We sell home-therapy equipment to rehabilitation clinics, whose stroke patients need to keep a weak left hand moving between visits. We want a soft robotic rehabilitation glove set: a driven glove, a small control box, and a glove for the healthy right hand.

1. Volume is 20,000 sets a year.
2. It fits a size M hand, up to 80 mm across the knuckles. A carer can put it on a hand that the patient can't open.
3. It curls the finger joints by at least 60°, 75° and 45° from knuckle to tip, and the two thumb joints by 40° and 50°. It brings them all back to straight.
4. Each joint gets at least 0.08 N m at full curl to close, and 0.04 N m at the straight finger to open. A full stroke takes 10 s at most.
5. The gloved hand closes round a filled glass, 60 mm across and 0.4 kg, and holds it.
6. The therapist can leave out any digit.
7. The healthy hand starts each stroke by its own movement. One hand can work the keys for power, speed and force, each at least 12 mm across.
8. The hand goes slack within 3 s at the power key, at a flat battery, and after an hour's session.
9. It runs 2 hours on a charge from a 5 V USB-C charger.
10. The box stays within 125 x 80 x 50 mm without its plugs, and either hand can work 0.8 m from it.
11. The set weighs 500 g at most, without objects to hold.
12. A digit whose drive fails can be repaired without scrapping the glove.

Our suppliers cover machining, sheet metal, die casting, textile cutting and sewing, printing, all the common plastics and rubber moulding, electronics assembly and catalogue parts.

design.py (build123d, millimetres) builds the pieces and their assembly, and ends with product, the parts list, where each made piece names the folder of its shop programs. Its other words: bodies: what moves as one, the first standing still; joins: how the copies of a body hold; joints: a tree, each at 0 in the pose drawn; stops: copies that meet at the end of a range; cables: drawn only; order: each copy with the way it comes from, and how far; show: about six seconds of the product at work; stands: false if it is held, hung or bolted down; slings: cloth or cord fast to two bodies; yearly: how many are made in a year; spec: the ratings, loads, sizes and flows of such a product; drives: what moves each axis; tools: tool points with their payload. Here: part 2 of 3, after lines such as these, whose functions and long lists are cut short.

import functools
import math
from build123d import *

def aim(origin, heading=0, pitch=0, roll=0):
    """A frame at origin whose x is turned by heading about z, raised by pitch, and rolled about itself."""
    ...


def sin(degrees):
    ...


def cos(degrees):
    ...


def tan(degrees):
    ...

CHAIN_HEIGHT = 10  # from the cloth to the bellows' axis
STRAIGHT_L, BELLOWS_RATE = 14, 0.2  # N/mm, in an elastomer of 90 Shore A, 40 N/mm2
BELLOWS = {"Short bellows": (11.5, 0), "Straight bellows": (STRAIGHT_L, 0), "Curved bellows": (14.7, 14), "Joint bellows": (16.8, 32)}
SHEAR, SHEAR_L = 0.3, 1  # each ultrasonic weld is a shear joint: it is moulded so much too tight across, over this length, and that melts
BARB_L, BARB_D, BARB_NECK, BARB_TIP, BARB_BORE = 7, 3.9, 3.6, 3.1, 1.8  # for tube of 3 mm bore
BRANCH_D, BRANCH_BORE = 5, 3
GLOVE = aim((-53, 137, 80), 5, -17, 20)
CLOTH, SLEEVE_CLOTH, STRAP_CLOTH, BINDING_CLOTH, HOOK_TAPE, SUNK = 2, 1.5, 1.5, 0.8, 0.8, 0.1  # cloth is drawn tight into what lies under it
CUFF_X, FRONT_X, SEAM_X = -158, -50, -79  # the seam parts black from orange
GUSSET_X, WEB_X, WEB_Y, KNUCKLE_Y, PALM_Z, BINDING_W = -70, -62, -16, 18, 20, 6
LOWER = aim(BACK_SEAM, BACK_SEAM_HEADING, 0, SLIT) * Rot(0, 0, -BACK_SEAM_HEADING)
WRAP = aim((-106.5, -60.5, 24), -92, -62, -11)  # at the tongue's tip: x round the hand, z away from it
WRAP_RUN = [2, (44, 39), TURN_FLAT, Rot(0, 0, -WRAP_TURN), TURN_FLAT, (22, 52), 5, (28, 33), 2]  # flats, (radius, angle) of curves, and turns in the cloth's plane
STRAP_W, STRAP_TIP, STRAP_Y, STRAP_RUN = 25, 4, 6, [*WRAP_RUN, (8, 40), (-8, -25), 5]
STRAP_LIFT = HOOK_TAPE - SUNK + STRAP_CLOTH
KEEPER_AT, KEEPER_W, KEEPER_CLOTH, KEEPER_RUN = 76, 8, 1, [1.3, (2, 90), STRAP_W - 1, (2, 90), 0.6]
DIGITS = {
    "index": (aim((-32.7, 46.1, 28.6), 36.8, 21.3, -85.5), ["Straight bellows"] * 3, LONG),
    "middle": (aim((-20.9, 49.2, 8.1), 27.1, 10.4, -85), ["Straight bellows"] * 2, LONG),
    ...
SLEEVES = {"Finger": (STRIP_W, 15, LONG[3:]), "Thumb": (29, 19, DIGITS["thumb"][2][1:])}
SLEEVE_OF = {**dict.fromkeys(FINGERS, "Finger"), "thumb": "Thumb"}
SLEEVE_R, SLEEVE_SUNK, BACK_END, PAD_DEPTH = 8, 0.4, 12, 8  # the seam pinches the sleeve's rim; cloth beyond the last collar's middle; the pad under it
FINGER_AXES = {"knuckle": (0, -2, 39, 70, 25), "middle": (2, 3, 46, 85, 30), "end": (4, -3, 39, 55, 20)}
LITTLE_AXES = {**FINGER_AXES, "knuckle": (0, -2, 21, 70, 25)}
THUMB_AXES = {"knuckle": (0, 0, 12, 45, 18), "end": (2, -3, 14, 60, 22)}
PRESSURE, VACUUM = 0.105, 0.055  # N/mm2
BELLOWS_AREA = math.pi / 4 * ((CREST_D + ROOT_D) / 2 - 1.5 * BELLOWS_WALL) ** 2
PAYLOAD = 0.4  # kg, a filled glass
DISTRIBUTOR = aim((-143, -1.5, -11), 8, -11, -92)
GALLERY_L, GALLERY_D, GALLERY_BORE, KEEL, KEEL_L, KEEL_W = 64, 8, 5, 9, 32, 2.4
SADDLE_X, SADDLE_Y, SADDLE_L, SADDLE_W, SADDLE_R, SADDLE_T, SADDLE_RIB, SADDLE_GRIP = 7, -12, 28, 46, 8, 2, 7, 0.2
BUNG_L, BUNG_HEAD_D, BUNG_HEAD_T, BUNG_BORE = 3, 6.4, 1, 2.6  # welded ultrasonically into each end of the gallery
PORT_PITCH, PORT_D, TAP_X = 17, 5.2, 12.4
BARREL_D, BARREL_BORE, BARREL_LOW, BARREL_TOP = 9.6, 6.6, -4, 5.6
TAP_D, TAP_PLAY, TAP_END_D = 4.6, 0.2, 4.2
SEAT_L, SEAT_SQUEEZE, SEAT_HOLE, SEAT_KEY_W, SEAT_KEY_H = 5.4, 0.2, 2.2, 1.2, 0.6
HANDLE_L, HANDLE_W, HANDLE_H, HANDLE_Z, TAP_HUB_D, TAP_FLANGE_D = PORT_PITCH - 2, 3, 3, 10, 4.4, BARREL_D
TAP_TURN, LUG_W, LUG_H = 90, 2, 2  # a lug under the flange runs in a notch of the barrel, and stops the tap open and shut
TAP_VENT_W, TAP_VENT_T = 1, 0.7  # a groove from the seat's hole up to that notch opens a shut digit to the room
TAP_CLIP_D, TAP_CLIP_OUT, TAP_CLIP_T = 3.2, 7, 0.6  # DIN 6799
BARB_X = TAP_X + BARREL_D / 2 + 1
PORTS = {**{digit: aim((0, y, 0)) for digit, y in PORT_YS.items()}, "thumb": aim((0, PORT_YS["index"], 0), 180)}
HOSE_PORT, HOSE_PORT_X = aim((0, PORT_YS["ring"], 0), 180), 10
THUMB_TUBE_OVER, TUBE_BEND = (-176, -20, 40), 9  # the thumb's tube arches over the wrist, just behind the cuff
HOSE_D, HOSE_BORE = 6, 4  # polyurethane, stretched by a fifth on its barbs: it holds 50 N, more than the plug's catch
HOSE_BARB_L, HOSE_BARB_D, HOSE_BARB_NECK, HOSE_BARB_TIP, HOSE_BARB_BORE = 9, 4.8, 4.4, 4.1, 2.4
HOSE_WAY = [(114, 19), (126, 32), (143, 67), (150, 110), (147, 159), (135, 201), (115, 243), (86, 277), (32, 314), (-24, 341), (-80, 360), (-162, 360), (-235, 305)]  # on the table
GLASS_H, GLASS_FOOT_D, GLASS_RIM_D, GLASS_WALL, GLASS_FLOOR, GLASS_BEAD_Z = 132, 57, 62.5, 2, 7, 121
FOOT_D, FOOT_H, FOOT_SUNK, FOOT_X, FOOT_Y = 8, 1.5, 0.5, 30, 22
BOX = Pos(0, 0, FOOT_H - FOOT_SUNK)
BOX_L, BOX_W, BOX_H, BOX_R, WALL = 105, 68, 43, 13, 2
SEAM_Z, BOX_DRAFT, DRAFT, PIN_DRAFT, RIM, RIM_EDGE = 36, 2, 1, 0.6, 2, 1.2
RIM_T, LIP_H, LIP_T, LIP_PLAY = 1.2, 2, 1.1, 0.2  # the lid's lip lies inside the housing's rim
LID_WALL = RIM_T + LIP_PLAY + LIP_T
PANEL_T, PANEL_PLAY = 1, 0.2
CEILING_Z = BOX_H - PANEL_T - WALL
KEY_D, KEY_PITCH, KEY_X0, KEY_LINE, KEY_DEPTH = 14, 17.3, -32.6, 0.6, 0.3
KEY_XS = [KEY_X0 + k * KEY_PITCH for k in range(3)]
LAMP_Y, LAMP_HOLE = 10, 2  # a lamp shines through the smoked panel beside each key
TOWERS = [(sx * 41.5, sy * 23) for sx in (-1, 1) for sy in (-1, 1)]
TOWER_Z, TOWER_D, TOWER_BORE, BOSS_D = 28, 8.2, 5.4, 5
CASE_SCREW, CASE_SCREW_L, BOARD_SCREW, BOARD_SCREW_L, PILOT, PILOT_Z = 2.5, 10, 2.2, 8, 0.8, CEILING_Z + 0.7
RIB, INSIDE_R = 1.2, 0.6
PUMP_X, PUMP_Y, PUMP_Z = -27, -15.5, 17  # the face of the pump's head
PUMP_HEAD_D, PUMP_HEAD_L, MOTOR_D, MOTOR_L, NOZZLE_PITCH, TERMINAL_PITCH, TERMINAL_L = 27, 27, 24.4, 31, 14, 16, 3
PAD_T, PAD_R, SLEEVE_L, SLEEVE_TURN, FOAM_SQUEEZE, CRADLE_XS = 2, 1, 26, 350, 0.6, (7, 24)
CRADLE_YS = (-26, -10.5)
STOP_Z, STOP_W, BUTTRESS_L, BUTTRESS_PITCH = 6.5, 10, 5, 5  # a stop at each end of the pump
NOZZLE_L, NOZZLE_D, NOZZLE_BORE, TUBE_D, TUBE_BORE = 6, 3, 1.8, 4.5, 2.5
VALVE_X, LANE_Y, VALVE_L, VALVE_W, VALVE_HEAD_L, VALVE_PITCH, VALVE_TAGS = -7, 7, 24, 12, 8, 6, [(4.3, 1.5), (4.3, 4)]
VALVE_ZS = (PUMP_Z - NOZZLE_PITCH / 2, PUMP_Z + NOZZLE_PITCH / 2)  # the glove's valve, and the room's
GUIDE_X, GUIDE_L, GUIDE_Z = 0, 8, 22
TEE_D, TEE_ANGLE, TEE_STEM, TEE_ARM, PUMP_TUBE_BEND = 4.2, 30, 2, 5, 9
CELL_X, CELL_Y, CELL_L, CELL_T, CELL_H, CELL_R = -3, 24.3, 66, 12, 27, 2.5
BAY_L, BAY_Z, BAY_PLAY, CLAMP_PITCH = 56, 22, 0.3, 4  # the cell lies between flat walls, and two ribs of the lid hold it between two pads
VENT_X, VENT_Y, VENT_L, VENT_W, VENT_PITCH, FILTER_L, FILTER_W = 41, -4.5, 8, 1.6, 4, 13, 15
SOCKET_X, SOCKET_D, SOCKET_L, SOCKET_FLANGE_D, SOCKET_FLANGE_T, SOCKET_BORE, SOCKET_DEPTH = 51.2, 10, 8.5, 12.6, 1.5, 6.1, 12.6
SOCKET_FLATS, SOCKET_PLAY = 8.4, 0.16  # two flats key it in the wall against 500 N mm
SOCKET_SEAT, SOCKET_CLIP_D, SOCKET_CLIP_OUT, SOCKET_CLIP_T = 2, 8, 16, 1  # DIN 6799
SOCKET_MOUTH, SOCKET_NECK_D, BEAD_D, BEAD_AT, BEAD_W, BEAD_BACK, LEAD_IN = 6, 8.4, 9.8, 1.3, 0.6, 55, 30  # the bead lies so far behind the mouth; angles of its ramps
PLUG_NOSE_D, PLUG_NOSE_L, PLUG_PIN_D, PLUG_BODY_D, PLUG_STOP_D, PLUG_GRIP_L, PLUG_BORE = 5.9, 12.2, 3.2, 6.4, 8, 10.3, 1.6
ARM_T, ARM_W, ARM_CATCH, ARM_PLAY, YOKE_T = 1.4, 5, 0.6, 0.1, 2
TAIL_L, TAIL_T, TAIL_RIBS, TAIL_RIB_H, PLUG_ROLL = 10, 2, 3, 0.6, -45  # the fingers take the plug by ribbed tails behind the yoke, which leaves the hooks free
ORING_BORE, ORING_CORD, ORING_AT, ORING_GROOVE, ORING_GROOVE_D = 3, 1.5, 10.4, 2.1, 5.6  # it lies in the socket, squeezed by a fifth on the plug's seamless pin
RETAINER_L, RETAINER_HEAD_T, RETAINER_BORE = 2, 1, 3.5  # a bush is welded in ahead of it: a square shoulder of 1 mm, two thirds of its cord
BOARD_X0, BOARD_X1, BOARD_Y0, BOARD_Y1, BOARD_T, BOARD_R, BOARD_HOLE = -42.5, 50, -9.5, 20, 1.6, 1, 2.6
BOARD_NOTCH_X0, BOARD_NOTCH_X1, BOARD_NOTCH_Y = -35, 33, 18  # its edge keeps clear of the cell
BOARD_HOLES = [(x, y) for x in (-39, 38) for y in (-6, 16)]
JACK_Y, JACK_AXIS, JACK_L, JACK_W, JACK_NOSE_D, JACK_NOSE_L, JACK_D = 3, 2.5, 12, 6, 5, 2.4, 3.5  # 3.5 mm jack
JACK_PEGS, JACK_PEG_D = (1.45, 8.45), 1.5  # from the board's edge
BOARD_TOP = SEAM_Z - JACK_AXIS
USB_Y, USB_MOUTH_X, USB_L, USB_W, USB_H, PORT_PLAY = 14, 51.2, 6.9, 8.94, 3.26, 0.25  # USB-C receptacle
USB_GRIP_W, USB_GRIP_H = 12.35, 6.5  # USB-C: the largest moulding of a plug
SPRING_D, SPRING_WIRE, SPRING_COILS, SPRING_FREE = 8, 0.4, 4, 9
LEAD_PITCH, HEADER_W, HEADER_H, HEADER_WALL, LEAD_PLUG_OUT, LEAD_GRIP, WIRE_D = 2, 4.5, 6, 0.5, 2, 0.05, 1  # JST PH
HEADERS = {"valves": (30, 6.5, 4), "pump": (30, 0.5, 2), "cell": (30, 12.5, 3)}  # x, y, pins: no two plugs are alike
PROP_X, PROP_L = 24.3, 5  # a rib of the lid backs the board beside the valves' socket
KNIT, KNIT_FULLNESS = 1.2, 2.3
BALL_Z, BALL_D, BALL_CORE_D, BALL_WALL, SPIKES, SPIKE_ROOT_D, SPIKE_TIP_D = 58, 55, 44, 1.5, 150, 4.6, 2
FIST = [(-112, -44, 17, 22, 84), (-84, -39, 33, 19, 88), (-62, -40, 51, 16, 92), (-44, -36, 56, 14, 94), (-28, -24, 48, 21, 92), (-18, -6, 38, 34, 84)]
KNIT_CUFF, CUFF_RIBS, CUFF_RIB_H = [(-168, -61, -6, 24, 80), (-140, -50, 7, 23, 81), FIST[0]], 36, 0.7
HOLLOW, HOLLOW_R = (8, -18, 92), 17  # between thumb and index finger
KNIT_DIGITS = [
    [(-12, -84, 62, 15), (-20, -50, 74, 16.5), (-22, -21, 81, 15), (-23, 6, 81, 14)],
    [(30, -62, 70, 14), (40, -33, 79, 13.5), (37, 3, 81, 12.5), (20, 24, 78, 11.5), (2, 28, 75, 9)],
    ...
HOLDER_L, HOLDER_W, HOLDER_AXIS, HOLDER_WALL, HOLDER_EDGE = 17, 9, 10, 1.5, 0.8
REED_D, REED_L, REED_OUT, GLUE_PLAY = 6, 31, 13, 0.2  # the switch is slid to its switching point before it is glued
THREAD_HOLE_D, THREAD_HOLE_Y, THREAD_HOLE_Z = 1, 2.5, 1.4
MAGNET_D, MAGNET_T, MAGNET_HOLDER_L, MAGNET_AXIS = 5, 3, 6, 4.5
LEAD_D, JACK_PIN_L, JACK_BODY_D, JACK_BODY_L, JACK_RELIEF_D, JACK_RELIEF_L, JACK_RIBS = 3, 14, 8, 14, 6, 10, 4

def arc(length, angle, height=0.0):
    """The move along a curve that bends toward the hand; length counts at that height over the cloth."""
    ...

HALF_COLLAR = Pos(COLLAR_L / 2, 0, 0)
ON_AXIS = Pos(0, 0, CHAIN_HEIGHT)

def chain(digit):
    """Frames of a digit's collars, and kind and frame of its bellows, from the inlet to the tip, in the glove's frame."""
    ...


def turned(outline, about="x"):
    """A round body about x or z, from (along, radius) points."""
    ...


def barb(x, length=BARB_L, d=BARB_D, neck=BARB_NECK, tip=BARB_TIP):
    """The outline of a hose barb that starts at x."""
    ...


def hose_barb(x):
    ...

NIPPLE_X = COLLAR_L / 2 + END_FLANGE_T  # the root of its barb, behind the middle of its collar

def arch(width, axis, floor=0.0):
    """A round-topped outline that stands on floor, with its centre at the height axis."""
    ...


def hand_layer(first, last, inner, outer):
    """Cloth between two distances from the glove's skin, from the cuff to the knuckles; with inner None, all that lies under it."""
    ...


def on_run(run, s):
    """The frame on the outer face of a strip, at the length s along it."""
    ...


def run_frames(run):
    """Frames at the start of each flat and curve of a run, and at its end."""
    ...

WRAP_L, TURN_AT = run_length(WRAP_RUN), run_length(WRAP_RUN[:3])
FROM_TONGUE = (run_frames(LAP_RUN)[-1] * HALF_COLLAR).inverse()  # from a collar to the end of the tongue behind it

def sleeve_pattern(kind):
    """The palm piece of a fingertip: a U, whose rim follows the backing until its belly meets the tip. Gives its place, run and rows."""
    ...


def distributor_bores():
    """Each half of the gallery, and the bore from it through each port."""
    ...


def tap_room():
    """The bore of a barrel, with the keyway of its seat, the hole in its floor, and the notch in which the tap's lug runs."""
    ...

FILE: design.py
def make_distributor():
    barrel = turned([(z, BARREL_D / 2 - abs(z) * tan(PIN_DRAFT)) for z in (BARREL_LOW, 0, BARREL_TOP)], "z")
    port = turned([(0, PORT_D / 2), (BARB_X, PORT_D / 2), *barb(BARB_X)])
    inlet = HOSE_PORT * turned([(0, HOSE_D / 2), (HOSE_PORT_X, HOSE_D / 2), *hose_barb(HOSE_PORT_X)])
    room, (gallery, bores) = tap_room(), distributor_bores()
    with BuildPart() as body:
        with Locations(Rot(90, 0, 0)):
            Cylinder(GALLERY_D / 2, GALLERY_L)
        with BuildSketch():
            with Locations((0, SADDLE_Y)):
                Rectangle(KEEL_W, KEEL_L)
        extrude(amount=-KEEL, taper=DRAFT)
        add(inlet)
        for at in PORTS.values():
            add([at * port, at * Pos(TAP_X, 0, 0) * barrel])
            add(at * Pos(TAP_X, 0, 0) * room, mode=Mode.SUBTRACT)
        for bore in (*gallery, *bores.values()):
            add(bore, mode=Mode.SUBTRACT)
    return body.part


def wrist(out):
    """All that lies under a distance from the glove's skin, in the distributor's frame."""
    return DISTRIBUTOR.inverse() * hand_layer(10, 370, None, out)


def make_distributor_saddle():
    shell, skin = DISTRIBUTOR.inverse() * hand_layer(270, 450, -SUNK, SADDLE_T), wrist(SADDLE_T / 2)
    with BuildPart() as cradle:
        with BuildSketch(Plane.XY.offset(-GALLERY_D / 2)):
            with Locations((0, SADDLE_Y)):
                RectangleRounded(SADDLE_RIB, KEEL_L + 4, 2)
        extrude(amount=-2 * KEEL)
        add(skin, mode=Mode.SUBTRACT)
    with BuildPart() as saddle:
        with BuildSketch():
            with Locations((SADDLE_X, SADDLE_Y)):
                RectangleRounded(SADDLE_L, SADDLE_W, SADDLE_R)
        extrude(amount=-3 * KEEL)
        add(shell, mode=Mode.INTERSECT)
        add(cradle.part)
        with BuildSketch():
            with Locations((0, SADDLE_Y)):
                Rectangle(KEEL_W - SADDLE_GRIP, KEEL_L)
        extrude(amount=-KEEL, taper=DRAFT, mode=Mode.SUBTRACT)
    return saddle.part


def shear_step(head, shank):
    """The outline of a shear joint's step on a shank, up to its head."""
    return [(head - SHEAR_L - SHEAR / 2, shank), (head - SHEAR_L, shank + SHEAR / 2), (head, shank + SHEAR / 2)]


def make_gallery_bung():
    shank = GALLERY_BORE / 2
    body = turned([(-BUNG_L, shank - 0.3), (0.5 - BUNG_L, shank), *shear_step(0, shank), (0, BUNG_HEAD_D / 2), (BUNG_HEAD_T, BUNG_HEAD_D / 2 - 0.2)], "z")
    core = turned([(-BUNG_L, BUNG_BORE / 2), (-0.2, BUNG_BORE / 2 - 0.1)], "z")
    with BuildPart() as bung:
        add(body)
        add(core, mode=Mode.SUBTRACT)
        fillet(bung.faces().filter_by(Plane.XY).sort_by(Axis.Z)[1].edges(), 0.4)
    return bung.part


def make_tap_seat():
    with BuildPart() as seat:
        with BuildSketch():
            Circle((BARREL_BORE + SEAT_SQUEEZE) / 2)
            with Locations((0, BARREL_BORE / 2)):
                Rectangle(SEAT_KEY_W, 2 * SEAT_KEY_H)
            Circle((TAP_D - SEAT_SQUEEZE) / 2, mode=Mode.SUBTRACT)
        extrude(amount=SEAT_L / 2, both=True)
        with Locations(Rot(0, 90, 0)):
            Cylinder(SEAT_HOLE / 2, BARREL_D, mode=Mode.SUBTRACT)
    return seat.part


TAP_CLIP_Z = BARREL_LOW - TAP_PLAY - TAP_CLIP_T


def make_tap():
    groove, stem, pilot, top = (TAP_CLIP_Z, TAP_CLIP_Z + TAP_CLIP_T + 0.05), TAP_D / 2, (BARREL_BORE - TAP_PLAY) / 2, BARREL_TOP + 0.1
    plug = turned([(groove[0] - 1.2, TAP_END_D / 2 - 0.4), (groove[0] - 0.8, TAP_END_D / 2), (groove[0], TAP_END_D / 2), (groove[0], TAP_CLIP_D / 2), (groove[1], TAP_CLIP_D / 2),
                   (groove[1], TAP_END_D / 2), (groove[1] + 0.6, stem), (top - 0.9, stem), (top - 0.9, pilot), (top, pilot),
                   (top, TAP_FLANGE_D / 2), (top + 1, TAP_FLANGE_D / 2), (top + 1.7, TAP_HUB_D / 2), (HANDLE_Z, TAP_HUB_D / 2), (HANDLE_Z + HANDLE_H / 2, TAP_HUB_D / 2 - 0.1)], "z")
    with BuildPart() as tap:
        with BuildSketch(Plane.XY.offset(HANDLE_Z)):
            SlotOverall(HANDLE_L, HANDLE_W)
        extrude(amount=HANDLE_H / 2, both=True, taper=2 * DRAFT)
        add(plug)
        with BuildSketch(Plane.XY.offset(top)):
            Rectangle(TAP_FLANGE_D / 2 - 0.2, LUG_W, align=(Align.MIN, Align.CENTER))
        extrude(amount=0.1 - LUG_H)
        with Locations(Rot(0, 90, 0)):
            Cylinder(BARB_BORE / 2, 2 * TAP_D, mode=Mode.SUBTRACT)
        with Locations((0, -TAP_D / 2, -TAP_VENT_W / 2)):  # the quarter turn brings it to the digit's side
            Box(TAP_VENT_W, 2 * TAP_VENT_T, BARREL_TOP - LUG_H + TAP_VENT_W / 2, align=(Align.CENTER, Align.CENTER, Align.MIN), mode=Mode.SUBTRACT)
    return tap.part


def e_clip(groove, outside, thickness):
    with BuildPart() as clip:
        with BuildSketch():
            Circle(outside / 2)
            Circle(groove / 2, mode=Mode.SUBTRACT)
            Rectangle(outside, 0.85 * groove, align=(Align.MIN, Align.CENTER), mode=Mode.SUBTRACT)
        extrude(amount=thickness)
    return clip.part


def make_tap_clip():
    return e_clip(TAP_CLIP_D, TAP_CLIP_OUT, TAP_CLIP_T)


def tube(d, bore, start, start_l, end, end_l, way=(), ease=1.15, over=None):
    """A soft tube that is pushed on two barbs; start and end lie at their roots, with x toward their tips.

    It lies on the table along way, or turns back in round bends by way of the corner over.
    """
    a, b = Plane(start), Plane(end)
    p, q = a.origin + a.x_dir * start_l, b.origin + b.x_dir * end_l
    with BuildPart() as hose:
        with BuildLine():
            Line(a.origin, p)
            if way:
                lying = Spline(*[(x, y, d / 2) for x, y in way])
                Spline(p, lying @ 0, tangents=(a.x_dir, lying % 0))
                Spline(lying @ 1, q, tangents=(lying % 1, -b.x_dir), tangent_scalars=(ease, ease))
            elif over:
                corners, last = [p, p + a.x_dir * 1.3 * TUBE_BEND, Vector(*over), q + b.x_dir * 1.3 * TUBE_BEND, q], p
                for before, corner, after in zip(corners, corners[1:], corners[2:]):
                    coming, going = (corner - before).normalized(), (after - corner).normalized()
                    setback = TUBE_BEND * tan(coming.get_angle(going) / 2)
                    Line(last, corner - coming * setback)
                    last = corner + going * setback
                    TangentArc(corner - coming * setback, last, tangent=coming)
                Line(last, q)
            else:
                Spline(p, q, tangents=(a.x_dir, -b.x_dir), tangent_scalars=(ease, ease))
            Line(q, b.origin)
        with BuildSketch(Plane(a.origin, z_dir=a.x_dir)):
            Circle(d / 2)
            Circle(bore / 2, mode=Mode.SUBTRACT)
        sweep()
    return hose.part


BACKWARD = Rot(0, 0, 180)


def branch_tube(digit):
    inlet = chain(digit)[0][0] * ON_AXIS * BACKWARD * Pos(NIPPLE_X, 0, 0)
    return tube(BRANCH_D, BRANCH_BORE, DISTRIBUTOR * PORTS[digit] * Pos(BARB_X + 0.1, 0, 0), BARB_L + 0.5, inlet * Pos(0.1, 0, 0), BARB_L + 0.5, over=THUMB_TUBE_OVER if digit == "thumb" else None)


def make_index_tube():
    return branch_tube("index")


def make_middle_tube():
    return branch_tube("middle")


def make_ring_tube():
    return branch_tube("ring")


def make_little_tube():
    return branch_tube("little")


def make_thumb_tube():
    return branch_tube("thumb")


AIR_SOCKET = BOX * Pos(SOCKET_X, 0, VALVE_ZS[0])
HOSE_PLUG = AIR_SOCKET * Pos(SOCKET_MOUTH, 0, 0)


def make_hose():
    return tube(HOSE_D, HOSE_BORE, HOSE_PLUG * Pos(PLUG_GRIP_L + 0.1, 0, 0), HOSE_BARB_L + 0.5, GLOVE * DISTRIBUTOR * HOSE_PORT * Pos(HOSE_PORT_X + 0.1, 0, 0), HOSE_BARB_L + 0.5, HOSE_WAY, 1.4)


GROOVE_FRONT = SOCKET_MOUTH - ORING_AT + ORING_GROOVE / 2
PLUG_PIN_X = GROOVE_FRONT + RETAINER_L + RETAINER_HEAD_T + 0.3 - SOCKET_MOUTH
PLUG_STEP_X = PLUG_PIN_X + 1.2


def plug_bore(past=0.0):
    """The hose plug's bore, narrow under the O-ring."""
    end = PLUG_GRIP_L + HOSE_BARB_L
    return turned([(-PLUG_NOSE_L - past, PLUG_BORE / 2), (PLUG_STEP_X, PLUG_BORE / 2), (PLUG_STEP_X, HOSE_BARB_BORE / 2 - 0.2), (end, HOSE_BARB_BORE / 2 + 0.1), (end + past + 1, HOSE_BARB_BORE / 2 + 0.3)])


def make_hose_plug():
    nose, pin = PLUG_NOSE_D / 2, PLUG_PIN_D / 2
    body = turned([(-PLUG_NOSE_L, pin - 0.3), (0.7 - PLUG_NOSE_L, pin), (PLUG_PIN_X - 2 * RETAINER_L + 0.5, pin), (PLUG_PIN_X, pin + 0.1), (PLUG_PIN_X, nose - 0.3), (PLUG_PIN_X + 0.4, nose), (0, nose - PLUG_PIN_X * tan(PIN_DRAFT)),
                   (0, PLUG_STOP_D / 2), (1.2, PLUG_STOP_D / 2), (2, PLUG_BODY_D / 2), (PLUG_GRIP_L, PLUG_BODY_D / 2), *hose_barb(PLUG_GRIP_L)])
    bore, root, inner, rise = plug_bore(), PLUG_GRIP_L - YOKE_T, BEAD_D / 2 + ARM_PLAY, ARM_CATCH + ARM_PLAY
    heel, yoke = -BEAD_AT - BEAD_W - ARM_PLAY, PLUG_GRIP_L - 0.2
    crest = heel - rise / tan(BEAD_BACK)
    end = crest - 0.4 - rise / tan(LEAD_IN)
    with BuildPart() as plug:
        with BuildSketch() as arms:
            Polygon((yoke, 0), (yoke, inner), (yoke + TAIL_L, inner), (yoke + TAIL_L, inner + TAIL_T), (root, inner + TAIL_T), (root - 2, inner + ARM_T),
                    (end, inner + ARM_T), (end, inner), (crest - 0.4, inner - rise), (crest, inner - rise), (heel, inner), (root, inner), (root, 0), align=None)
            fillet([v for v in arms.vertices() if v.X > 0 and v.Y > 0], 0.7)
            with Locations(*[(yoke + (k + 0.6) * TAIL_L / TAIL_RIBS, inner + TAIL_T) for k in range(TAIL_RIBS)]):
                Circle(TAIL_RIB_H)
            mirror(about=Plane.XZ)
        extrude(amount=ARM_W / 2, both=True, taper=PIN_DRAFT)
        add(body)
        add(bore, mode=Mode.SUBTRACT)
    return plug.part


def make_o_ring():
    with BuildPart() as ring:
        Torus((ORING_BORE + ORING_CORD) / 2, ORING_CORD / 2)
    return ring.part


def make_ring_retainer():
    shank, head, bore, top = ORING_GROOVE_D / 2, (SOCKET_BORE - 0.1) / 2, RETAINER_BORE / 2, RETAINER_L + RETAINER_HEAD_T
    body = turned([(0, shank - 0.15), (0.3, shank), *shear_step(RETAINER_L, shank), (RETAINER_L, head), (top, head - 0.05)])
    hole = turned([(0, bore), (top - 0.6, bore + 0.05), (top, bore + 0.5)])
    with BuildPart() as retainer:
        add(body)
        add(hole, mode=Mode.SUBTRACT)
    return retainer.part


def socket_bore(past=0.0):
    """The socket's bore widens in steps: the pin's pocket, the seat of O-ring and retainer, and the guide of the plug's nose."""
    mouth, floor, pocket = SOCKET_MOUTH, SOCKET_MOUTH - SOCKET_DEPTH, PLUG_PIN_D / 2 + 0.2
    back, ledge = GROOVE_FRONT - ORING_GROOVE, GROOVE_FRONT + RETAINER_L
    bore = lambda x, more=0.0: (x, SOCKET_BORE / 2 + (x - ledge) * tan(PIN_DRAFT) + more)
    seat = [(floor, pocket), (back, pocket), (back, ORING_GROOVE_D / 2), (ledge - 0.2, ORING_GROOVE_D / 2), (ledge, ORING_GROOVE_D / 2 + 0.08), bore(ledge)]
    return turned([(-SOCKET_L - NOZZLE_L - past, PLUG_BORE / 2), (floor, PLUG_BORE / 2), *seat, bore(mouth - 0.9), bore(mouth, 0.35), bore(mouth + past + 1, 0.35)])


def socket_flats(across):
    """What two flats take off the socket's shank; each has a slight ridge along its middle, as draft."""
    with BuildPart() as flats:
        with BuildSketch(Plane.YZ):
            fall = SOCKET_D / 2 * tan(PIN_DRAFT)
            Polygon((-SOCKET_D, SOCKET_D), (-SOCKET_D, across / 2 - 2 * fall), (0, across / 2), (SOCKET_D, across / 2 - 2 * fall), (SOCKET_D, SOCKET_D), align=None)
        extrude(amount=-SOCKET_L)
        mirror(about=Plane.XY)
    return flats.part


def make_air_socket():
    neck, flange, front, back = SOCKET_D / 2, SOCKET_FLANGE_D / 2, -SOCKET_SEAT, -SOCKET_SEAT - SOCKET_CLIP_T - 0.05
    nipple = [(-x, r) for x, r in barb(SOCKET_L, NOZZLE_L, NOZZLE_D + 0.3, NOZZLE_D + 0.1, NOZZLE_D)][::-1]
    groove = [(back, neck), (back, SOCKET_CLIP_D / 2), (front, SOCKET_CLIP_D / 2), (front, neck)]
    crest, rise = SOCKET_MOUTH - BEAD_AT, (BEAD_D - SOCKET_NECK_D) / 2
    bead = [(SOCKET_FLANGE_T, SOCKET_NECK_D / 2), (crest - BEAD_W - rise / tan(BEAD_BACK), SOCKET_NECK_D / 2), (crest - BEAD_W, BEAD_D / 2), (crest, BEAD_D / 2), (SOCKET_MOUTH, BEAD_D / 2 - BEAD_AT * tan(LEAD_IN))]
    body = turned([*nipple, (-SOCKET_L, neck - 0.5), (-SOCKET_L + 0.5, neck), *groove, (0, neck), (0, flange), (SOCKET_FLANGE_T - 0.4, flange), (SOCKET_FLANGE_T, flange - 0.4), *bead])
    bore, flats = socket_bore(), socket_flats(SOCKET_FLATS)
    with BuildPart() as socket:
        add(body)
        add([bore, flats], mode=Mode.SUBTRACT)
    return socket.part


def make_socket_clip():
    return e_clip(SOCKET_CLIP_D, SOCKET_CLIP_OUT, SOCKET_CLIP_T)


def nozzle(root=0.0, sunk=1.0):
    """The hose nozzle of a bought unit along x, and its bore, which starts so far before the root."""
    return turned([(root - 1, NOZZLE_D / 2), (root + NOZZLE_L - 1, NOZZLE_D / 2), (root + NOZZLE_L, NOZZLE_D / 2 - 0.3)]), turned([(root - sunk, NOZZLE_BORE / 2), (root + NOZZLE_L, NOZZLE_BORE / 2)])


def make_pump():
    head, motor, end = PUMP_HEAD_D / 2, MOTOR_D / 2, PUMP_HEAD_L + MOTOR_L
    body = turned([(0, head - 1), (1, head), (8, head), (8, head - 0.4), (9, head - 0.4), (9, head), (PUMP_HEAD_L, head), (PUMP_HEAD_L, motor), (end - 0.6, motor), (end, motor - 0.6), (end, 3.2), (end + 1.5, 3.2)])
    stub, bore = nozzle(0, 6)
    with BuildPart() as pump:
        add(body)
        for side in (-1, 1):
            at = Pos(0, 0, side * NOZZLE_PITCH / 2) * BACKWARD
            add(at * stub)
            add(at * bore, mode=Mode.SUBTRACT)
            with Locations((end, 0, side * TERMINAL_PITCH / 2)):
                Box(TERMINAL_L, 2, 0.5, align=(Align.MIN, Align.CENTER, Align.CENTER))
    return pump.part


def make_pump_sleeve():
    with BuildPart() as sleeve:
        with BuildSketch(Plane.XZ):
            with Locations((0, MOTOR_D / 2)):
                Rectangle(SLEEVE_L, PAD_T, align=Align.MIN)
        revolve(axis=Axis.X, revolution_arc=SLEEVE_TURN)
    return sleeve.part


def make_valve():
    """Off, the common port at its back is open to the near nozzle of its head, as drawn; on, to the far one."""
    stub, bore = nozzle(0, VALVE_HEAD_L / 4)
    near, far = (Pos(0, side * VALVE_PITCH / 2, 0) * BACKWARD for side in (-1, 1))
    ways = [Pos(VALVE_L, 0, 0) * nozzle(0, VALVE_L - VALVE_HEAD_L / 2)[1], near * nozzle(0, VALVE_HEAD_L / 2)[1], far * bore]
    with BuildPart() as valve:
        Box(VALVE_L, VALVE_W, VALVE_W, align=(Align.MIN, Align.CENTER, Align.CENTER))
        with BuildSketch(Plane.XZ.offset(VALVE_W / 2), Plane.XZ.offset(-VALVE_W / 2 + 1)):
            with Locations((VALVE_HEAD_L + 1, 0)):
                Rectangle(VALVE_L - VALVE_HEAD_L - 2, VALVE_W - 2, align=(Align.MIN, Align.CENTER))
        extrude(amount=-1, mode=Mode.SUBTRACT)
        add([near * stub, far * stub, Pos(VALVE_L, 0, 0) * stub])
        add(ways, mode=Mode.SUBTRACT)
        with Locations((VALVE_HEAD_L / 2, -VALVE_PITCH / 4, 0)):
            Box(NOZZLE_D - 0.5, VALVE_PITCH / 2 + NOZZLE_D, NOZZLE_D, mode=Mode.SUBTRACT)
        with Locations(*[(VALVE_L, y, z) for y, z in VALVE_TAGS]):
            Box(TERMINAL_L, 0.4, 1.2, align=(Align.MIN, Align.CENTER, Align.CENTER))
    return valve.part


def pad(length, width):
    with BuildPart() as foam:
        with BuildSketch():
            RectangleRounded(length, width, PAD_R)
        extrude(amount=PAD_T)
    return foam.part


def make_valve_pad():
    return pad(VALVE_L - 4, VALVE_W - 2)


def make_cell_pad():
    return pad(BAY_L, CELL_T - 2 * CELL_R)


def make_intake_filter():
    return pad(FILTER_L, FILTER_W)


TEE_ARMS = [(BACKWARD, TEE_STEM), *((aim((0, 0, 0), 0, side * TEE_ANGLE), TEE_ARM) for side in (-1, 1))]


def make_tee():
    arms = [(at, turned([(0, TEE_D / 2), (length, TEE_D / 2)]), *nozzle(length, length)) for at, length in TEE_ARMS]
    with BuildPart() as tee:
        for at, arm, stub, _ in arms:
            add([at * arm, at * stub])
        for at, _, _, bore in arms:
            add(at * bore, mode=Mode.SUBTRACT)
    return tee.part


OFF_ROOT = Pos(0.1, 0, 0)
# One tee joins the valves' near nozzles to the pump's outlet, and the other their far nozzles to its inlet
TEE_REACH = TEE_ARM + NOZZLE_L + 0.1
TEE_SPAN = TEE_REACH * cos(TEE_ANGLE) + (NOZZLE_PITCH / 2 - TEE_REACH * sin(TEE_ANGLE)) / tan(TEE_ANGLE / 2) + NOZZLE_L + 0.1
TEES = [Pos(VALVE_X - TEE_SPAN, LANE_Y + side * VALVE_PITCH / 2, PUMP_Z) for side in (-1, 1)]


def link_tube(start, end):
    return tube(TUBE_D, TUBE_BORE, start * OFF_ROOT, NOZZLE_L, end * OFF_ROOT, NOZZLE_L, ease=1)


def make_valve_tube():
    """From the lower arm of a tee to the lower valve."""
    return link_tube(TEE_ARMS[1][0] * Pos(TEE_ARM, 0, 0), Pos(TEE_SPAN, 0, -NOZZLE_PITCH / 2) * BACKWARD)


def pump_tube(tee, z):
    """It turns back from a nozzle of the pump to the stem of a tee."""
    start, end = Vector(PUMP_X - 0.1, PUMP_Y, z), tee.position - (TEE_STEM + 0.1, 0, 0)
    far = end.X - NOZZLE_L - 0.3 - PUMP_TUBE_BEND
    with BuildPart() as loop:
        with BuildLine():
            FilletPolyline(start, (far, start.Y, start.Z), (far, end.Y, end.Z), end, radius=PUMP_TUBE_BEND)
        with BuildSketch(Plane(start, z_dir=(-1, 0, 0))):
            Circle(TUBE_D / 2)
            Circle(TUBE_BORE / 2, mode=Mode.SUBTRACT)
        sweep()
    return loop.part


def make_pressure_tube():
    return pump_tube(TEES[0], VALVE_ZS[0])


def make_suction_tube():
    return pump_tube(TEES[1], VALVE_ZS[1])


def make_socket_tube():
    return link_tube(Pos(VALVE_X + VALVE_L, LANE_Y, VALVE_ZS[0]), Pos(SOCKET_X - SOCKET_L, 0, VALVE_ZS[0]) * BACKWARD)


# ---------------------------------------------------------------- pump box
def plan(inset, z):
    """The box's outline, drawn in by inset, at a height."""
    with BuildSketch(Plane.XY.offset(z)) as outline:
        RectangleRounded(BOX_L - 2 * inset, BOX_W - 2 * inset, BOX_R - inset)
    return outline.sketch.face()


def tapered(inset, z, to, draft):
    """The box's outline from z to another height, narrowing by the draft."""
    sections = [plan(inset, z), plan(inset + abs(to - z) * tan(draft), to)]
    with BuildPart() as block:
        loft(sections, ruled=True)
    return block.part


def post(d, z, to, draft=DRAFT):
    """A round post or core that is d across at z and grows toward its root at the other height."""
    return turned(sorted([(z, d / 2), (to, d / 2 + abs(to - z) * tan(draft))]), "z")


def rib(x, y, z, to, length, width):
    """A rib with its free edge at z; it thickens toward its root."""
    grow = 2 * abs(to - z) * tan(PIN_DRAFT)
    with BuildPart() as blade:
        for height, more in ((z, 0), (to, grow)):
            with BuildSketch(Plane((x, y, height))):
                Rectangle(length + more, width + more)
        loft(ruled=True)
    return blade.part


def pump_seat():
    return Pos(0, PUMP_Y, PUMP_Z) * turned([(0, MOTOR_D / 2 + PAD_T - FOAM_SQUEEZE), (SLEEVE_L + 10, MOTOR_D / 2 + PAD_T - FOAM_SQUEEZE)])


def port_notches():
    """The openings for the jack and the charging socket, half in the housing and half in the lid."""
    with BuildPart() as notches:
        with BuildSketch(Plane.YZ.offset(BOX_L / 2 - 2 * WALL)):
            with Locations((JACK_Y, SEAM_Z)):
                Circle(JACK_NOSE_D / 2 + PORT_PLAY)
            with Locations((USB_Y, BOARD_TOP + USB_H / 2)):
                RectangleRounded(USB_GRIP_W + PORT_PLAY, USB_GRIP_H + PORT_PLAY, 2)
        extrude(amount=3 * WALL)
    return notches.part


def socket_hole():
    """The hole for the air socket, with its two flats and the seat of its flange."""
    seat, radius = SOCKET_FLANGE_D / 2 + 0.3, (SOCKET_D + SOCKET_PLAY) / 2
    bore, flats = turned([(-2 * SOCKET_SEAT, radius), (0, radius + 0.07), (0, seat), (20, seat + 0.5)]), socket_flats(SOCKET_FLATS + SOCKET_PLAY)
    with BuildPart() as hole:
        add(bore)
        add(flats, mode=Mode.SUBTRACT)
    return Pos(SOCKET_X, 0, VALVE_ZS[0]) * hole.part

def make_housing():
    outside, room, rebate = tapered(0, SEAM_Z, 0, BOX_DRAFT), tapered(WALL, SEAM_Z, WALL, BOX_DRAFT), tapered(RIM_T, SEAM_Z, SEAM_Z - LIP_H - 0.2, BOX_DRAFT)
    inner_y, root, seat = BOX_W / 2 - WALL, WALL - 0.5, pump_seat()
    cradle_w = inner_y - 1.2
    cradles = [rib(x, -inner_y + cradle_w / 2 + 0.1, PUMP_Z - 2, root, RIB, cradle_w) - seat for x in CRADLE_XS]
    ends = [(PUMP_X - 0.9, -1), (PUMP_X + PUMP_HEAD_L + MOTOR_L + 0.9, 1)]
    stops = [rib(x, PUMP_Y, STOP_Z, root, RIB, STOP_W) for x, _ in ends]
    stops += [rib(x + out * BUTTRESS_L / 2, PUMP_Y + side * BUTTRESS_PITCH / 2, STOP_Z, root, BUTTRESS_L, RIB) for x, out in ends for side in (-1, 1)]
    bay_y, lane = CELL_Y - (CELL_T + RIB) / 2 - BAY_PLAY, VALVE_W / 2 + BAY_PLAY
    guides = [rib(GUIDE_X, LANE_Y - lane - RIB / 2, GUIDE_Z, root, GUIDE_L, RIB)]
    guides += [rib(GUIDE_X + side * GUIDE_L / 2, (LANE_Y + lane + bay_y) / 2, GUIDE_Z, root, RIB, bay_y - LANE_Y - lane) for side in (-1, 1)]
    bay = [rib(CELL_X, bay_y, BAY_Z, root, BAY_L, RIB), rib(CELL_X + CELL_L / 2 + 1, CELL_Y + 3, BAY_Z, root, RIB, 9)]
    tower, bore, screw = post(TOWER_D, TOWER_Z, root), post(TOWER_BORE, TOWER_Z - WALL, 0), post(CASE_SCREW + 0.3, TOWER_Z, TOWER_Z - WALL)
    holes = [port_notches(), socket_hole()]
    with BuildPart() as housing:
        add(outside)
        fillet(housing.faces().sort_by(Axis.Z)[0].edges(), 1)
        add([room, rebate], mode=Mode.SUBTRACT)
        fillet(housing.faces().filter_by(Plane.XY).sort_by(Axis.Z)[1].edges(), INSIDE_R)
        add(cradles + stops + guides + bay)
        with Locations(*TOWERS):
            add(tower)
            add([bore, screw], mode=Mode.SUBTRACT)
        with BuildSketch():
            with GridLocations(2 * FOOT_X, 2 * FOOT_Y, 2, 2):
                Circle(FOOT_D / 2 + 0.3)
        extrude(amount=FOOT_SUNK, taper=5, mode=Mode.SUBTRACT)
        with BuildSketch():
            with Locations((VENT_X, VENT_Y)):
                with GridLocations(0, VENT_PITCH, 1, 3):
                    SlotOverall(VENT_L, VENT_W)
        extrude(amount=WALL, mode=Mode.SUBTRACT)
        add(holes, mode=Mode.SUBTRACT)
    return housing.part


def make_lid():
    outside, room = tapered(0, SEAM_Z, BOX_H, DRAFT), tapered(LID_WALL, SEAM_Z, CEILING_Z, DRAFT)
    lip = tapered(RIM_T + LIP_PLAY, SEAM_Z, SEAM_Z - LIP_H, BOX_DRAFT) - tapered(LID_WALL - LIP_H * tan(DRAFT), SEAM_Z - LIP_H, SEAM_Z, DRAFT)
    recess, root, seat = tapered(RIM, BOX_H, BOX_H - PANEL_T, DRAFT), CEILING_Z + 0.5, pump_seat()
    saddles = [rib(x, sum(CRADLE_YS) / 2, PUMP_Z + 10, root, RIB, CRADLE_YS[1] - CRADLE_YS[0]) - seat for x in CRADLE_XS]
    clamps = [rib(CELL_X, CELL_Y + side * CLAMP_PITCH / 2, WALL + CELL_H + 2 * PAD_T - FOAM_SQUEEZE, root, BAY_L, RIB) for side in (-1, 1)]
    prop = rib(PROP_X, HEADERS["valves"][1], BOARD_TOP, root, RIB, PROP_L)
    bosses = [(TOWERS, post(BOSS_D, TOWER_Z, root), CASE_SCREW, TOWER_Z), (BOARD_HOLES, post(BOSS_D - 0.6, BOARD_TOP, root), BOARD_SCREW, BOARD_TOP)]
    pilots = [turned([(z, screw / 2), (z + 0.5, PILOT * screw / 2), (PILOT_Z, PILOT * screw / 2 - (PILOT_Z - z) * tan(PIN_DRAFT))], "z") for _, _, screw, z in bosses]
    notches = [port_notches(), rib(BOARD_X1 - 1, JACK_Y, CEILING_Z, SEAM_Z - LIP_H, 2 + 2 * PORT_PLAY, JACK_W + 4 * PORT_PLAY)]  # and a relief round the front of the jack's body
    with BuildPart() as lid:
        add(outside)
        fillet(lid.faces().sort_by(Axis.Z)[-1].edges(), RIM_EDGE)
        add([room, recess], mode=Mode.SUBTRACT)
        fillet(lid.faces().filter_by(Plane.XY).sort_by(Axis.Z)[1].edges(), INSIDE_R)
        with BuildSketch(Plane.XY.offset(CEILING_Z)):  # a seat for each key's spring
            with Locations(*[(x, 0) for x in KEY_XS]):
                Circle(SPRING_D / 2 + 0.2 + RIB)
                Circle(SPRING_D / 2 + 0.2, mode=Mode.SUBTRACT)
        extrude(amount=-WALL)
        add(lip)
        with Locations((BOX_L / 2, JACK_Y - JACK_W + 1, SEAM_Z)):
            Box(4 * WALL, USB_Y + USB_GRIP_W / 2 + JACK_W - JACK_Y, 2 * LIP_H, align=(Align.CENTER, Align.MIN, Align.MAX), mode=Mode.SUBTRACT)
        add([*saddles, *clamps, prop])
        for (places, boss, _, _), pilot in zip(bosses, pilots):
            with Locations(*places):
                add(boss)
                add(pilot, mode=Mode.SUBTRACT)
        with Locations(*[(x, LAMP_Y, CEILING_Z) for x in KEY_XS]):
            Cylinder(LAMP_HOLE / 2, 2 * WALL, mode=Mode.SUBTRACT)
        add(notches, mode=Mode.SUBTRACT)
    return lid.part


def make_panel():
    outline = plan(RIM + PANEL_PLAY, 0)
    with BuildPart() as panel:
        extrude(outline, PANEL_T, dir=(0, 0, 1))
        with BuildSketch(Plane.XY.offset(PANEL_T)):  # the finger finds each key by its engraved ring
            with Locations(*[(x, 0) for x in KEY_XS]):
                Circle(KEY_D / 2)
                Circle(KEY_D / 2 - KEY_LINE, mode=Mode.SUBTRACT)
        extrude(amount=-KEY_DEPTH, mode=Mode.SUBTRACT)
    return panel.part


def make_foot():
    return turned([(-FOOT_H, FOOT_D / 2 - 0.65), (0, FOOT_D / 2)], "z")


def tapping_screw(d, length):
    body = turned([(-length, 0.1 * d), (-length + 0.8 * d, d / 2), (0, d / 2), (0, 0.95 * d), (0.48 * d, 0.95 * d), (0.83 * d, 0.65 * d)], "z")
    with BuildPart() as screw:
        add(body)
        with BuildSketch(Plane.XY.offset(0.83 * d)):
            Rectangle(d, 0.2 * d)
            Rectangle(0.2 * d, d)
        extrude(amount=-0.5 * d, mode=Mode.SUBTRACT)
    return screw.part


def make_case_screw():
    return tapping_screw(CASE_SCREW, CASE_SCREW_L)


def make_board_screw():
    return tapping_screw(BOARD_SCREW, BOARD_SCREW_L)


def make_cell():
    with BuildPart() as cell:
        Box(CELL_L, CELL_T, CELL_H, align=(Align.CENTER, Align.CENTER, Align.MIN))
        fillet(cell.edges().filter_by(Axis.X), CELL_R)
    return cell.part


def header_pins(pins):
    return [(k - (pins - 1) / 2) * LEAD_PITCH for k in range(pins)]


NOTCH_RAMP = BOARD_Y1 - BOARD_NOTCH_Y
BOARD_NOTCH = [(BOARD_NOTCH_X0 - NOTCH_RAMP, BOARD_Y1), (BOARD_NOTCH_X0, BOARD_NOTCH_Y), (BOARD_NOTCH_X1, BOARD_NOTCH_Y), (BOARD_NOTCH_X1 + NOTCH_RAMP, BOARD_Y1)]


def make_board():
    with BuildPart() as board:
        with BuildSketch():
            with Locations(((BOARD_X0 + BOARD_X1) / 2, (BOARD_Y0 + BOARD_Y1) / 2)):
                RectangleRounded(BOARD_X1 - BOARD_X0, BOARD_Y1 - BOARD_Y0, BOARD_R)
            Polygon(*BOARD_NOTCH, align=None, mode=Mode.SUBTRACT)
            with Locations(*BOARD_HOLES):
                Circle(BOARD_HOLE / 2, mode=Mode.SUBTRACT)
            with Locations(*[(BOARD_X1 - x, JACK_Y) for x in JACK_PEGS]):
                Circle(JACK_PEG_D / 2, mode=Mode.SUBTRACT)
        extrude(amount=BOARD_T)
    return board.part


def make_touch_spring():
    with BuildPart() as spring:
        with BuildSketch():
            Circle(SPRING_D / 2)
            Circle(SPRING_D / 2 - SPRING_WIRE, mode=Mode.SUBTRACT)
        extrude(amount=CEILING_Z - BOARD_TOP)
    return spring.part


def make_jack():
    nose = Pos(0, 0, JACK_AXIS) * turned([(0, JACK_NOSE_D / 2), (JACK_NOSE_L, JACK_NOSE_D / 2)])
    bore = Pos(0, 0, JACK_AXIS) * turned([(JACK_NOSE_L - JACK_PIN_L - 0.1, JACK_D / 2 - 0.01), (JACK_NOSE_L, JACK_D / 2 - 0.01)])
    with BuildPart() as jack:
        Box(JACK_L, JACK_W, 2 * JACK_AXIS + 0.1, align=(Align.MAX, Align.CENTER, Align.MIN))
        add(nose)
        add(bore, mode=Mode.SUBTRACT)
    return jack.part


def make_usb_socket():
    with BuildPart() as socket:
        with BuildSketch(Plane.YZ):
            with Locations((0, USB_H / 2)):
                RectangleRounded(USB_W, USB_H, 1.3)
        extrude(amount=-USB_L)
        with BuildSketch(Plane.YZ):
            with Locations((0, USB_H / 2)):
                RectangleRounded(8.34, 2.56, 1.1)  # USB-C: opening and tongue
                Rectangle(6.69, 0.7, mode=Mode.SUBTRACT)
        extrude(amount=-6.2, mode=Mode.SUBTRACT)
    return socket.part


def lead_plug_outline(pins, grip=0.0):
    """A JST PH plug seen from its wires, with its key."""
    with BuildSketch() as outline:
        Rectangle(pins * LEAD_PITCH + 2 - 2 * HEADER_WALL + grip, HEADER_W - 2 * HEADER_WALL + grip)
        Rectangle(1.2, HEADER_W / 2, align=(Align.CENTER, Align.MIN))
    return outline.sketch.face()


def header(pins):
    room = Pos(0, 0, -1.5) * lead_plug_outline(pins)
    with BuildPart() as socket:
        Box(pins * LEAD_PITCH + 2, HEADER_W, HEADER_H, align=(Align.CENTER, Align.CENTER, Align.MAX))
        extrude(room, HEADER_H, dir=(0, 0, -1), mode=Mode.SUBTRACT)
    return socket.part


def lead_plug(pins):
    outline = Pos(0, 0, -1.5) * lead_plug_outline(pins, LEAD_GRIP)
    with BuildPart() as plug:
        extrude(outline, HEADER_H - 1.5, dir=(0, 0, -1))
        with Locations((0, 0, -HEADER_H)):
            Box(pins * LEAD_PITCH + 1.8, HEADER_W, LEAD_PLUG_OUT, align=(Align.CENTER, Align.CENTER, Align.MAX))
    return plug.part


def make_lead_socket():
    return header(2)


def make_cell_socket():
    return header(3)


def make_valve_socket():
    return header(4)


def make_valve_plug():
    return lead_plug(4)


def make_lead_plug():
    return lead_plug(2)


def make_cell_plug():
    return lead_plug(3)


# ---------------------------------------------------------------- mirror glove
def knit_section(row, inset, shift=0.0, rib=0.0):
    """A section of the knitted glove, drawn in by inset; rib raises every second point."""
    y, x0, x1, z0, z1 = row
    count, points = 2 * CUFF_RIBS if rib else 18, []
    for n in range(count):
        turn, sunk = n * 360 / count, inset - rib * (n % 2)
        full = (abs(cos(turn)) ** KNIT_FULLNESS + abs(sin(turn)) ** KNIT_FULLNESS) ** (-1 / KNIT_FULLNESS)
        points.append(((x0 + x1) / 2 + ((x1 - x0) / 2 - sunk) * sin(turn) * full, y + shift, (z0 + z1) / 2 - ((z1 - z0) / 2 - sunk) * cos(turn) * full))
    return Face(Wire([Edge.make_spline(points, periodic=True, parameters=list(range(count + 1)))]))


def fist(inset):
    """The knitted body from the wrist to the knuckles."""
    shifts = {FIST[0]: -inset, FIST[-1]: -inset}
    with BuildPart() as body:
        loft([knit_section(row, inset, shifts.get(row, 0)) for row in FIST])
    return body.part


def ribbed_cuff():
    with BuildPart() as cuff:
        loft([knit_section(row, -0.2, rib=CUFF_RIB_H) for row in KNIT_CUFF])
        loft([knit_section(row, KNIT - 0.2) for row in KNIT_CUFF], mode=Mode.SUBTRACT)
    return cuff.part


def knit_digit(joints, inset):
    """A knitted finger through its joints, with a round tip."""
    path, spans = Edge.make_spline([j[:3] for j in joints], parameters=list(range(len(joints)))), len(joints) - 1
    curve, sections = path.geom_adaptor(), []
    rings = []
    for k in range(3 * spans + 1):
        span, share = min(k // 3, spans - 1), k / 3 - min(k // 3, spans - 1)
        point = Vector(curve.Value(k / 3))
        rings.append((point, Vector(curve.DN(k / 3, 1)).normalized(), joints[span][3] + (joints[span + 1][3] - joints[span][3]) * share - inset))
    end, way, radius = rings[-1]
    rings += [(end + way * radius * sin(turn), way, radius * cos(turn)) for turn in (25, 45, 62, 76, 86)]
    for point, way, radius in rings:
        sections.append(Face(Wire.make_circle(radius, Plane(point, x_dir=way.cross(Vector(0, 0, -1)).cross(way), z_dir=way))))
    with BuildPart() as digit:
        loft(sections)
    return digit.part


def knit(inset):
    body, digits = fist(inset), [knit_digit(joints, inset) for joints in KNIT_DIGITS]
    with BuildPart() as hand:
        add(body)
        for digit in digits:
            add(digit)
        with Locations((0, 0, BALL_Z)):
            Sphere(BALL_D / 2 + inset, mode=Mode.SUBTRACT)
        with Locations(HOLLOW):
            Sphere(HOLLOW_R + inset, mode=Mode.SUBTRACT)
    return hand.part


def make_mirror_glove():
    outside, inside, cuff = knit(0), knit(KNIT), ribbed_cuff()
    with BuildPart() as glove:
        add(outside)
        add(inside, mode=Mode.SUBTRACT)
        add(cuff)
    return glove.part


def make_ball():
    core, tip = BALL_CORE_D / 2, BALL_D / 2 - SPIKE_TIP_D / 2
    with BuildPart() as spike:
        with BuildSketch(Plane.XZ):
            with BuildLine():
                Polyline((0, BALL_D / 2), (0, core - 0.6), (SPIKE_ROOT_D / 2, core - 0.6), (SPIKE_TIP_D / 2, tip))
                RadiusArc((SPIKE_TIP_D / 2, tip), (0, BALL_D / 2), -SPIKE_TIP_D / 2)
            make_face()
        revolve(axis=Axis.Z)
    golden = 180 * (3 - math.sqrt(5))
    with BuildPart() as ball:
        Sphere(core)
        with Locations(*[Rot(0, 0, k * golden) * Rot(0, math.degrees(math.acos(1 - (2 * k + 1) / SPIKES)), 0) for k in range(SPIKES)]):
            add(spike.part)
        Sphere(core - BALL_WALL, mode=Mode.SUBTRACT)
    return ball.part


def holder(length, width, axis, bore, floor):
    """A block with round edges that is sewn to the finger through two holes, with a bore along it."""
    outline, depth = Plane.YZ.offset(HOLDER_EDGE) * arch(width, axis), length - floor
    seat = Pos(0, 0, axis) * turned([(0, bore / 2 + depth * tan(PIN_DRAFT)), (depth, bore / 2)])
    with BuildPart() as block:
        extrude(outline, length - HOLDER_EDGE, dir=(1, 0, 0), taper=PIN_DRAFT)
        extrude(outline, HOLDER_EDGE, dir=(-1, 0, 0), taper=PIN_DRAFT)
        for end in (0, -1):
            fillet(block.faces().sort_by(Axis.X)[end].edges().sort_by(Axis.Z)[1:], HOLDER_EDGE - 0.1)
        add(seat, mode=Mode.SUBTRACT)
        if axis - bore / 2 > 3 * HOLDER_WALL:  # a tall stem is cored from the front
            with BuildSketch(Plane.YZ.offset(length)):
                with Locations((0, (axis - bore / 2) / 2)):
                    RectangleRounded(width - 2 * HOLDER_WALL, axis - bore / 2 - 2 * HOLDER_WALL, 0.8)
            extrude(amount=HOLDER_WALL - length, taper=PIN_DRAFT, mode=Mode.SUBTRACT)
        with BuildSketch(Plane.YZ):
            with Locations(*thread_holes(axis, bore)):
                Circle(THREAD_HOLE_D / 2)
        extrude(amount=length, mode=Mode.SUBTRACT)
    return block.part


def thread_holes(axis, bore):
    """Beside the bore of a low holder; in the wall that closes the stem of a tall one."""
    y, z = (THREAD_HOLE_D * 1.5, HOLDER_WALL + THREAD_HOLE_D) if axis - bore / 2 > 3 * HOLDER_WALL else (THREAD_HOLE_Y, THREAD_HOLE_Z)
    return [(-y, z), (y, z)]


def make_switch_holder():
    return holder(HOLDER_L, HOLDER_W, HOLDER_AXIS, REED_D + GLUE_PLAY, 0)


def make_magnet_holder():
    return holder(MAGNET_HOLDER_L, MAGNET_D + 2 * HOLDER_WALL, MAGNET_AXIS, MAGNET_D + GLUE_PLAY, MAGNET_HOLDER_L - MAGNET_T - 1)


def make_reed_switch():
    return turned([(0, REED_D / 2 - 0.8), (0.8, REED_D / 2), (REED_L - 0.4, REED_D / 2), (REED_L, REED_D / 2 - 0.4)])


def make_magnet():
    with BuildPart() as magnet:
        Cylinder(MAGNET_D / 2, MAGNET_T, align=(Align.CENTER, Align.CENTER, Align.MIN))
    return magnet.part


def make_jack_plug():
    pin, body, relief, pitch = JACK_D / 2, JACK_BODY_D / 2, JACK_RELIEF_D / 2, JACK_RELIEF_L / JACK_RIBS
    ribs = [(JACK_BODY_L + k * pitch + s, relief - 0.1 * k - sunk) for k in range(JACK_RIBS) for s, sunk in ((0, 0.7), (0.8, 0.7), (0.8, 0), (pitch, 0))]
    return turned([(-JACK_PIN_L, 0.6), (-JACK_PIN_L + 1.5, pin - 0.25), (-JACK_PIN_L + 3.5, pin - 0.5), (-JACK_PIN_L + 4.5, pin), (0, pin),
                   (0, body - 0.4), (0.4, body), (JACK_BODY_L / 2, body), (JACK_BODY_L - 2, relief), (JACK_BODY_L, relief), *ribs])


# ---------------------------------------------------------------- where each copy goes, and what holds it
PLACES, BODIES, JOINS, JOINTS, DRIVES, SLINGS, TOOLS, FLOWS, ORDER = {}, {"hand": []}, [], [], [], [], [], [], []
UP, DOWN, AHEAD, BACK = (0, 0, 1), (0, 0, -1), (1, 0, 0), (-1, 0, 0)


def put(piece, at, body="hand", **joins):
    """Places a copy in a body, and joins it to others; gives its name."""
    PLACES.setdefault(piece, []).append(at)
    copy = f"{piece}-{len(PLACES[piece])}"
    BODIES.setdefault(body, []).append(copy)
    for how, others in joins.items():
        JOINS.extend([copy, other, how] for other in ([others] if isinstance(others, str) else others))
    return copy


def point(at, *local):
    return [round(v, 3) for v in (at * Pos(*local or (0, 0, 0))).position]


def way(at, local):
    return [round(v, 4) for v in (at * Pos(*local)).position - at.position]


def step(copies, at=Location(), local=UP, travel=40):
    return {"put": [copies] if isinstance(copies, str) else copies, "from": way(at, local), "travel": travel}


def group(name, steps, *move):
    return [{"group": name, "steps": steps}, step("@" + name, *move)]


def threaded(copy):
    return {"put": [copy], "in_place": "threaded"}


# The glove's body
lower = put("Lower panel", GLOVE * LOWER)
upper = put("Upper panel", GLOVE, sew=lower)  # along the back of the hand only, as web and knuckle panel
web = put("Web panel", GLOVE, sew=[upper, lower])
knuckle_panel = put("Knuckle panel", GLOVE, sew=[web, lower])
gusset = put("Thumb gusset", GLOVE, "thumb base", sew=[upper, web])
palm = put("Palm panel", GLOVE, sew=[upper, gusset])
bindings = [put("Cuff binding", GLOVE, sew=[upper, lower]), put("Palm binding", GLOVE, sew=lower), put("Thumb binding", GLOVE, sew=palm)]
FLAP, KEEPER = GLOVE * WRAP, GLOVE * WRAP * on_run(WRAP_RUN, KEEPER_AT) * Pos(0, STRAP_Y - KEEPER_RUN[2] / 2, STRAP_LIFT + KEEPER_CLOTH) * Rot(0, 0, 90)
wrap = put("Palm wrap", FLAP, sew=lower)
wrap_binding, wrap_patch = put("Wrap binding", FLAP, sew=wrap), put("Wrap patch", FLAP, sew=wrap)
keeper = put("Strap keeper", KEEPER * run_frames(KEEPER_RUN)[2].inverse(), sew=wrap)
strap = put("Wrist strap", FLAP, sew=lower)
strap_patch = put("Strap patch", FLAP, sew=strap)
OVER_WRAP = FLAP * on_run(WRAP_RUN, WRAP_L / 2)
ORDER += [{"put": [lower]}, *(step(panel, GLOVE, UP, 60) for panel in (upper, web, knuckle_panel, palm, gusset)), {"put": bindings[:1], "in_place": "wound"},
          step(bindings[1], GLOVE, (0, -0.5, -1)), step(bindings[2], GLOVE, (0, -1, 0)),
          *group("wrap", [{"put": [wrap]}, step(wrap_binding, OVER_WRAP), step(wrap_patch, OVER_WRAP, DOWN, 10)], OVER_WRAP, UP, 60),
          step(strap_patch, OVER_WRAP), {"put": [strap], "in_place": "wound"}, step(keeper, KEEPER)]


def panel_under(at):
    """The panel of the glove's body under a frame."""
    return lower if at.position.Z < 0 else upper if at.position.X < SEAM_X else web if at.position.X < WEB_X else knuckle_panel


INLETS, LINKS, DIGIT_AXES, PADS, FITTING, STOPS = {}, {}, {}, {}, [], []
SLEEVE_MOUTH = Pos(-20, 0, -9)  # just outside it, from its first collar
for digit, (_, back, front) in DIGITS.items():
    local, folds = chain(digit)
    frames, axes = [GLOVE * at for at in local], {"thumb": THUMB_AXES, "little": LITTLE_AXES}.get(digit, FINGER_AXES)
    knuckle, hinges = len(back), [len(back) + axis[0] for axis in axes.values()]
    links = ["hand"] + [f"{digit} {name}" for name in (("base", "tip") if digit == "thumb" else ("base", "mid", "tip"))]
    LINKS[digit] = [links[sum(k > hinge for hinge in hinges)] for k in range(len(frames))]

    # The cloth is sewn first, while nothing stands on it
    kind, mouth = SLEEVE_OF[digit], len(folds) - len(SLEEVES[SLEEVE_OF[digit]][2])
    tip = put(f"{kind} back", frames[mouth] if digit == "thumb" else frames[-2] * FROM_TONGUE, links[-1])
    PADS[digit] = put(f"{kind} sleeve", frames[mouth] * sleeve_pattern(kind)[0], links[-1], sew=tip)
    SLINGS += [[tip, *links[-2:]], [PADS[digit], *links[-2:]]]
    cloth_steps = [{"put": [tip]}]
    if digit == "thumb":  # its backing and its sleeve are both sewn to the body, so cloth carries the bellows' thrust
        JOINS += [[piece, gusset, "sew"] for piece in (tip, PADS[digit])]
        SLINGS += [[gusset, *links[:2]]]
    else:
        joint_strip = put("Finger strip", frames[hinges[1]] * FROM_TONGUE, links[2], sew=[tip, PADS[digit]])
        root_strip = put(f"{digit.capitalize()} strip", frames[knuckle], links[1], sew=[joint_strip, panel_under(local[knuckle - 1])])
        SLINGS += [[root_strip, *links[:2]], [joint_strip, *links[1:3]]]
        cloth_steps += [step(joint_strip, frames[-2], UP, 20), step(root_strip, frames[hinges[1]], UP, 20)]
    ORDER += group(f"{digit} cloth", [*cloth_steps, step(PADS[digit], frames[-2], DOWN, 25)], frames[knuckle + 1], (1, 0, 1), 80)

    # The chain is pushed together along its axis on the bench and welded, its collars are snapped round it, and it is tried for leaks
    INLETS[digit] = put("Inlet nipple", frames[0] * ON_AXIS)
    joiners, bellows, chain_steps = [INLETS[digit]], [], [{"put": [INLETS[digit]]}]
    for k, (shape, start) in enumerate(folds):
        (length, angle), last = BELLOWS[shape], k == len(folds) - 1
        bellows.append(put(shape, GLOVE * start * arc(length / 2, angle / 2, CHAIN_HEIGHT), LINKS[digit][k], weld=joiners[-1]))
        joiners.append(put("End plug" if last else "Joiner", frames[k + 1] * ON_AXIS * (BACKWARD if last else Location()), LINKS[digit][k + 1], weld=bellows[-1]))
        chain_steps += [step(bellows[-1], frames[k], AHEAD, 10), step(joiners[-1], frames[k + 1], AHEAD, 10)]

    # Its studs go through the holes of the sewn glove. From the tip back, a finger-shaped horn then brings each plate under the cloth and welds it on
    plate_steps = []
    for k, (at, link) in enumerate(zip(frames, LINKS[digit])):
        collar = put("Collar", at, link)
        lid = put("Collar lid" if k < len(folds) else "Tip cap", at, link, snap=collar)
        chain_steps += [step(collar, at, DOWN, 15), step(lid, at, UP, 25)]
        out = (frames[mouth] * SLEEVE_MOUTH).position - at.position if k > mouth else way(at, (0, 0, -10))
        plate_steps.insert(0, {"put": [put("Collar plate", at, link, weld=collar)], "path": [way(at, (0, 0, -3)), list(out)]})
    FITTING += group(f"{digit} chain", chain_steps, frames[len(frames) // 2], UP, 60) + plate_steps

    # The backing keeps its length and the finger slides under it, so each hinge and its torque count about the cloth
    DIGIT_AXES[digit] = {}
    for (name, (_, shift, drawn, whole, speed)), k, on, moves in zip(axes.items(), hinges, links, links[1:]):
        joint, (length, angle) = f"{digit} {name}", BELLOWS[folds[k][0]]
        straight = length - math.radians(angle) * CHAIN_HEIGHT
        share = 0.5 - shift / straight
        at = frames[k + 1] * HALF_COLLAR.inverse() * arc(-share * length, -share * angle, CHAIN_HEIGHT)
        pull, push = VACUUM * BELLOWS_AREA - BELLOWS_RATE * (length - straight), PRESSURE * BELLOWS_AREA
        JOINTS.append({"name": joint, "type": "hinge", "on": on, "moves": moves, "at": point(at), "axis": way(at, (0, 1, 0)), "range": [-drawn, whole - drawn],
                       "flexes": bellows[k], "after": {"glass": GLASS_H}})
        DRIVES.append({"joint": joint, "by": [bellows[k], joiners[k + 1]], "rated": round(pull * CHAIN_HEIGHT / 1000, 3), "peak": round(push * CHAIN_HEIGHT / 1000, 3), "speed": speed})
        DIGIT_AXES[digit][joint] = drawn
    TOOLS.append({"on": lid, "at": point(frames[-1], 0, 0, -PAD_DEPTH), "payload_kg": PAYLOAD / len(DIGITS)})

# Distributor, taps and branch tubes
MANIFOLD = GLOVE * DISTRIBUTOR
saddle = put("Distributor saddle", MANIFOLD, sew=[upper, lower])
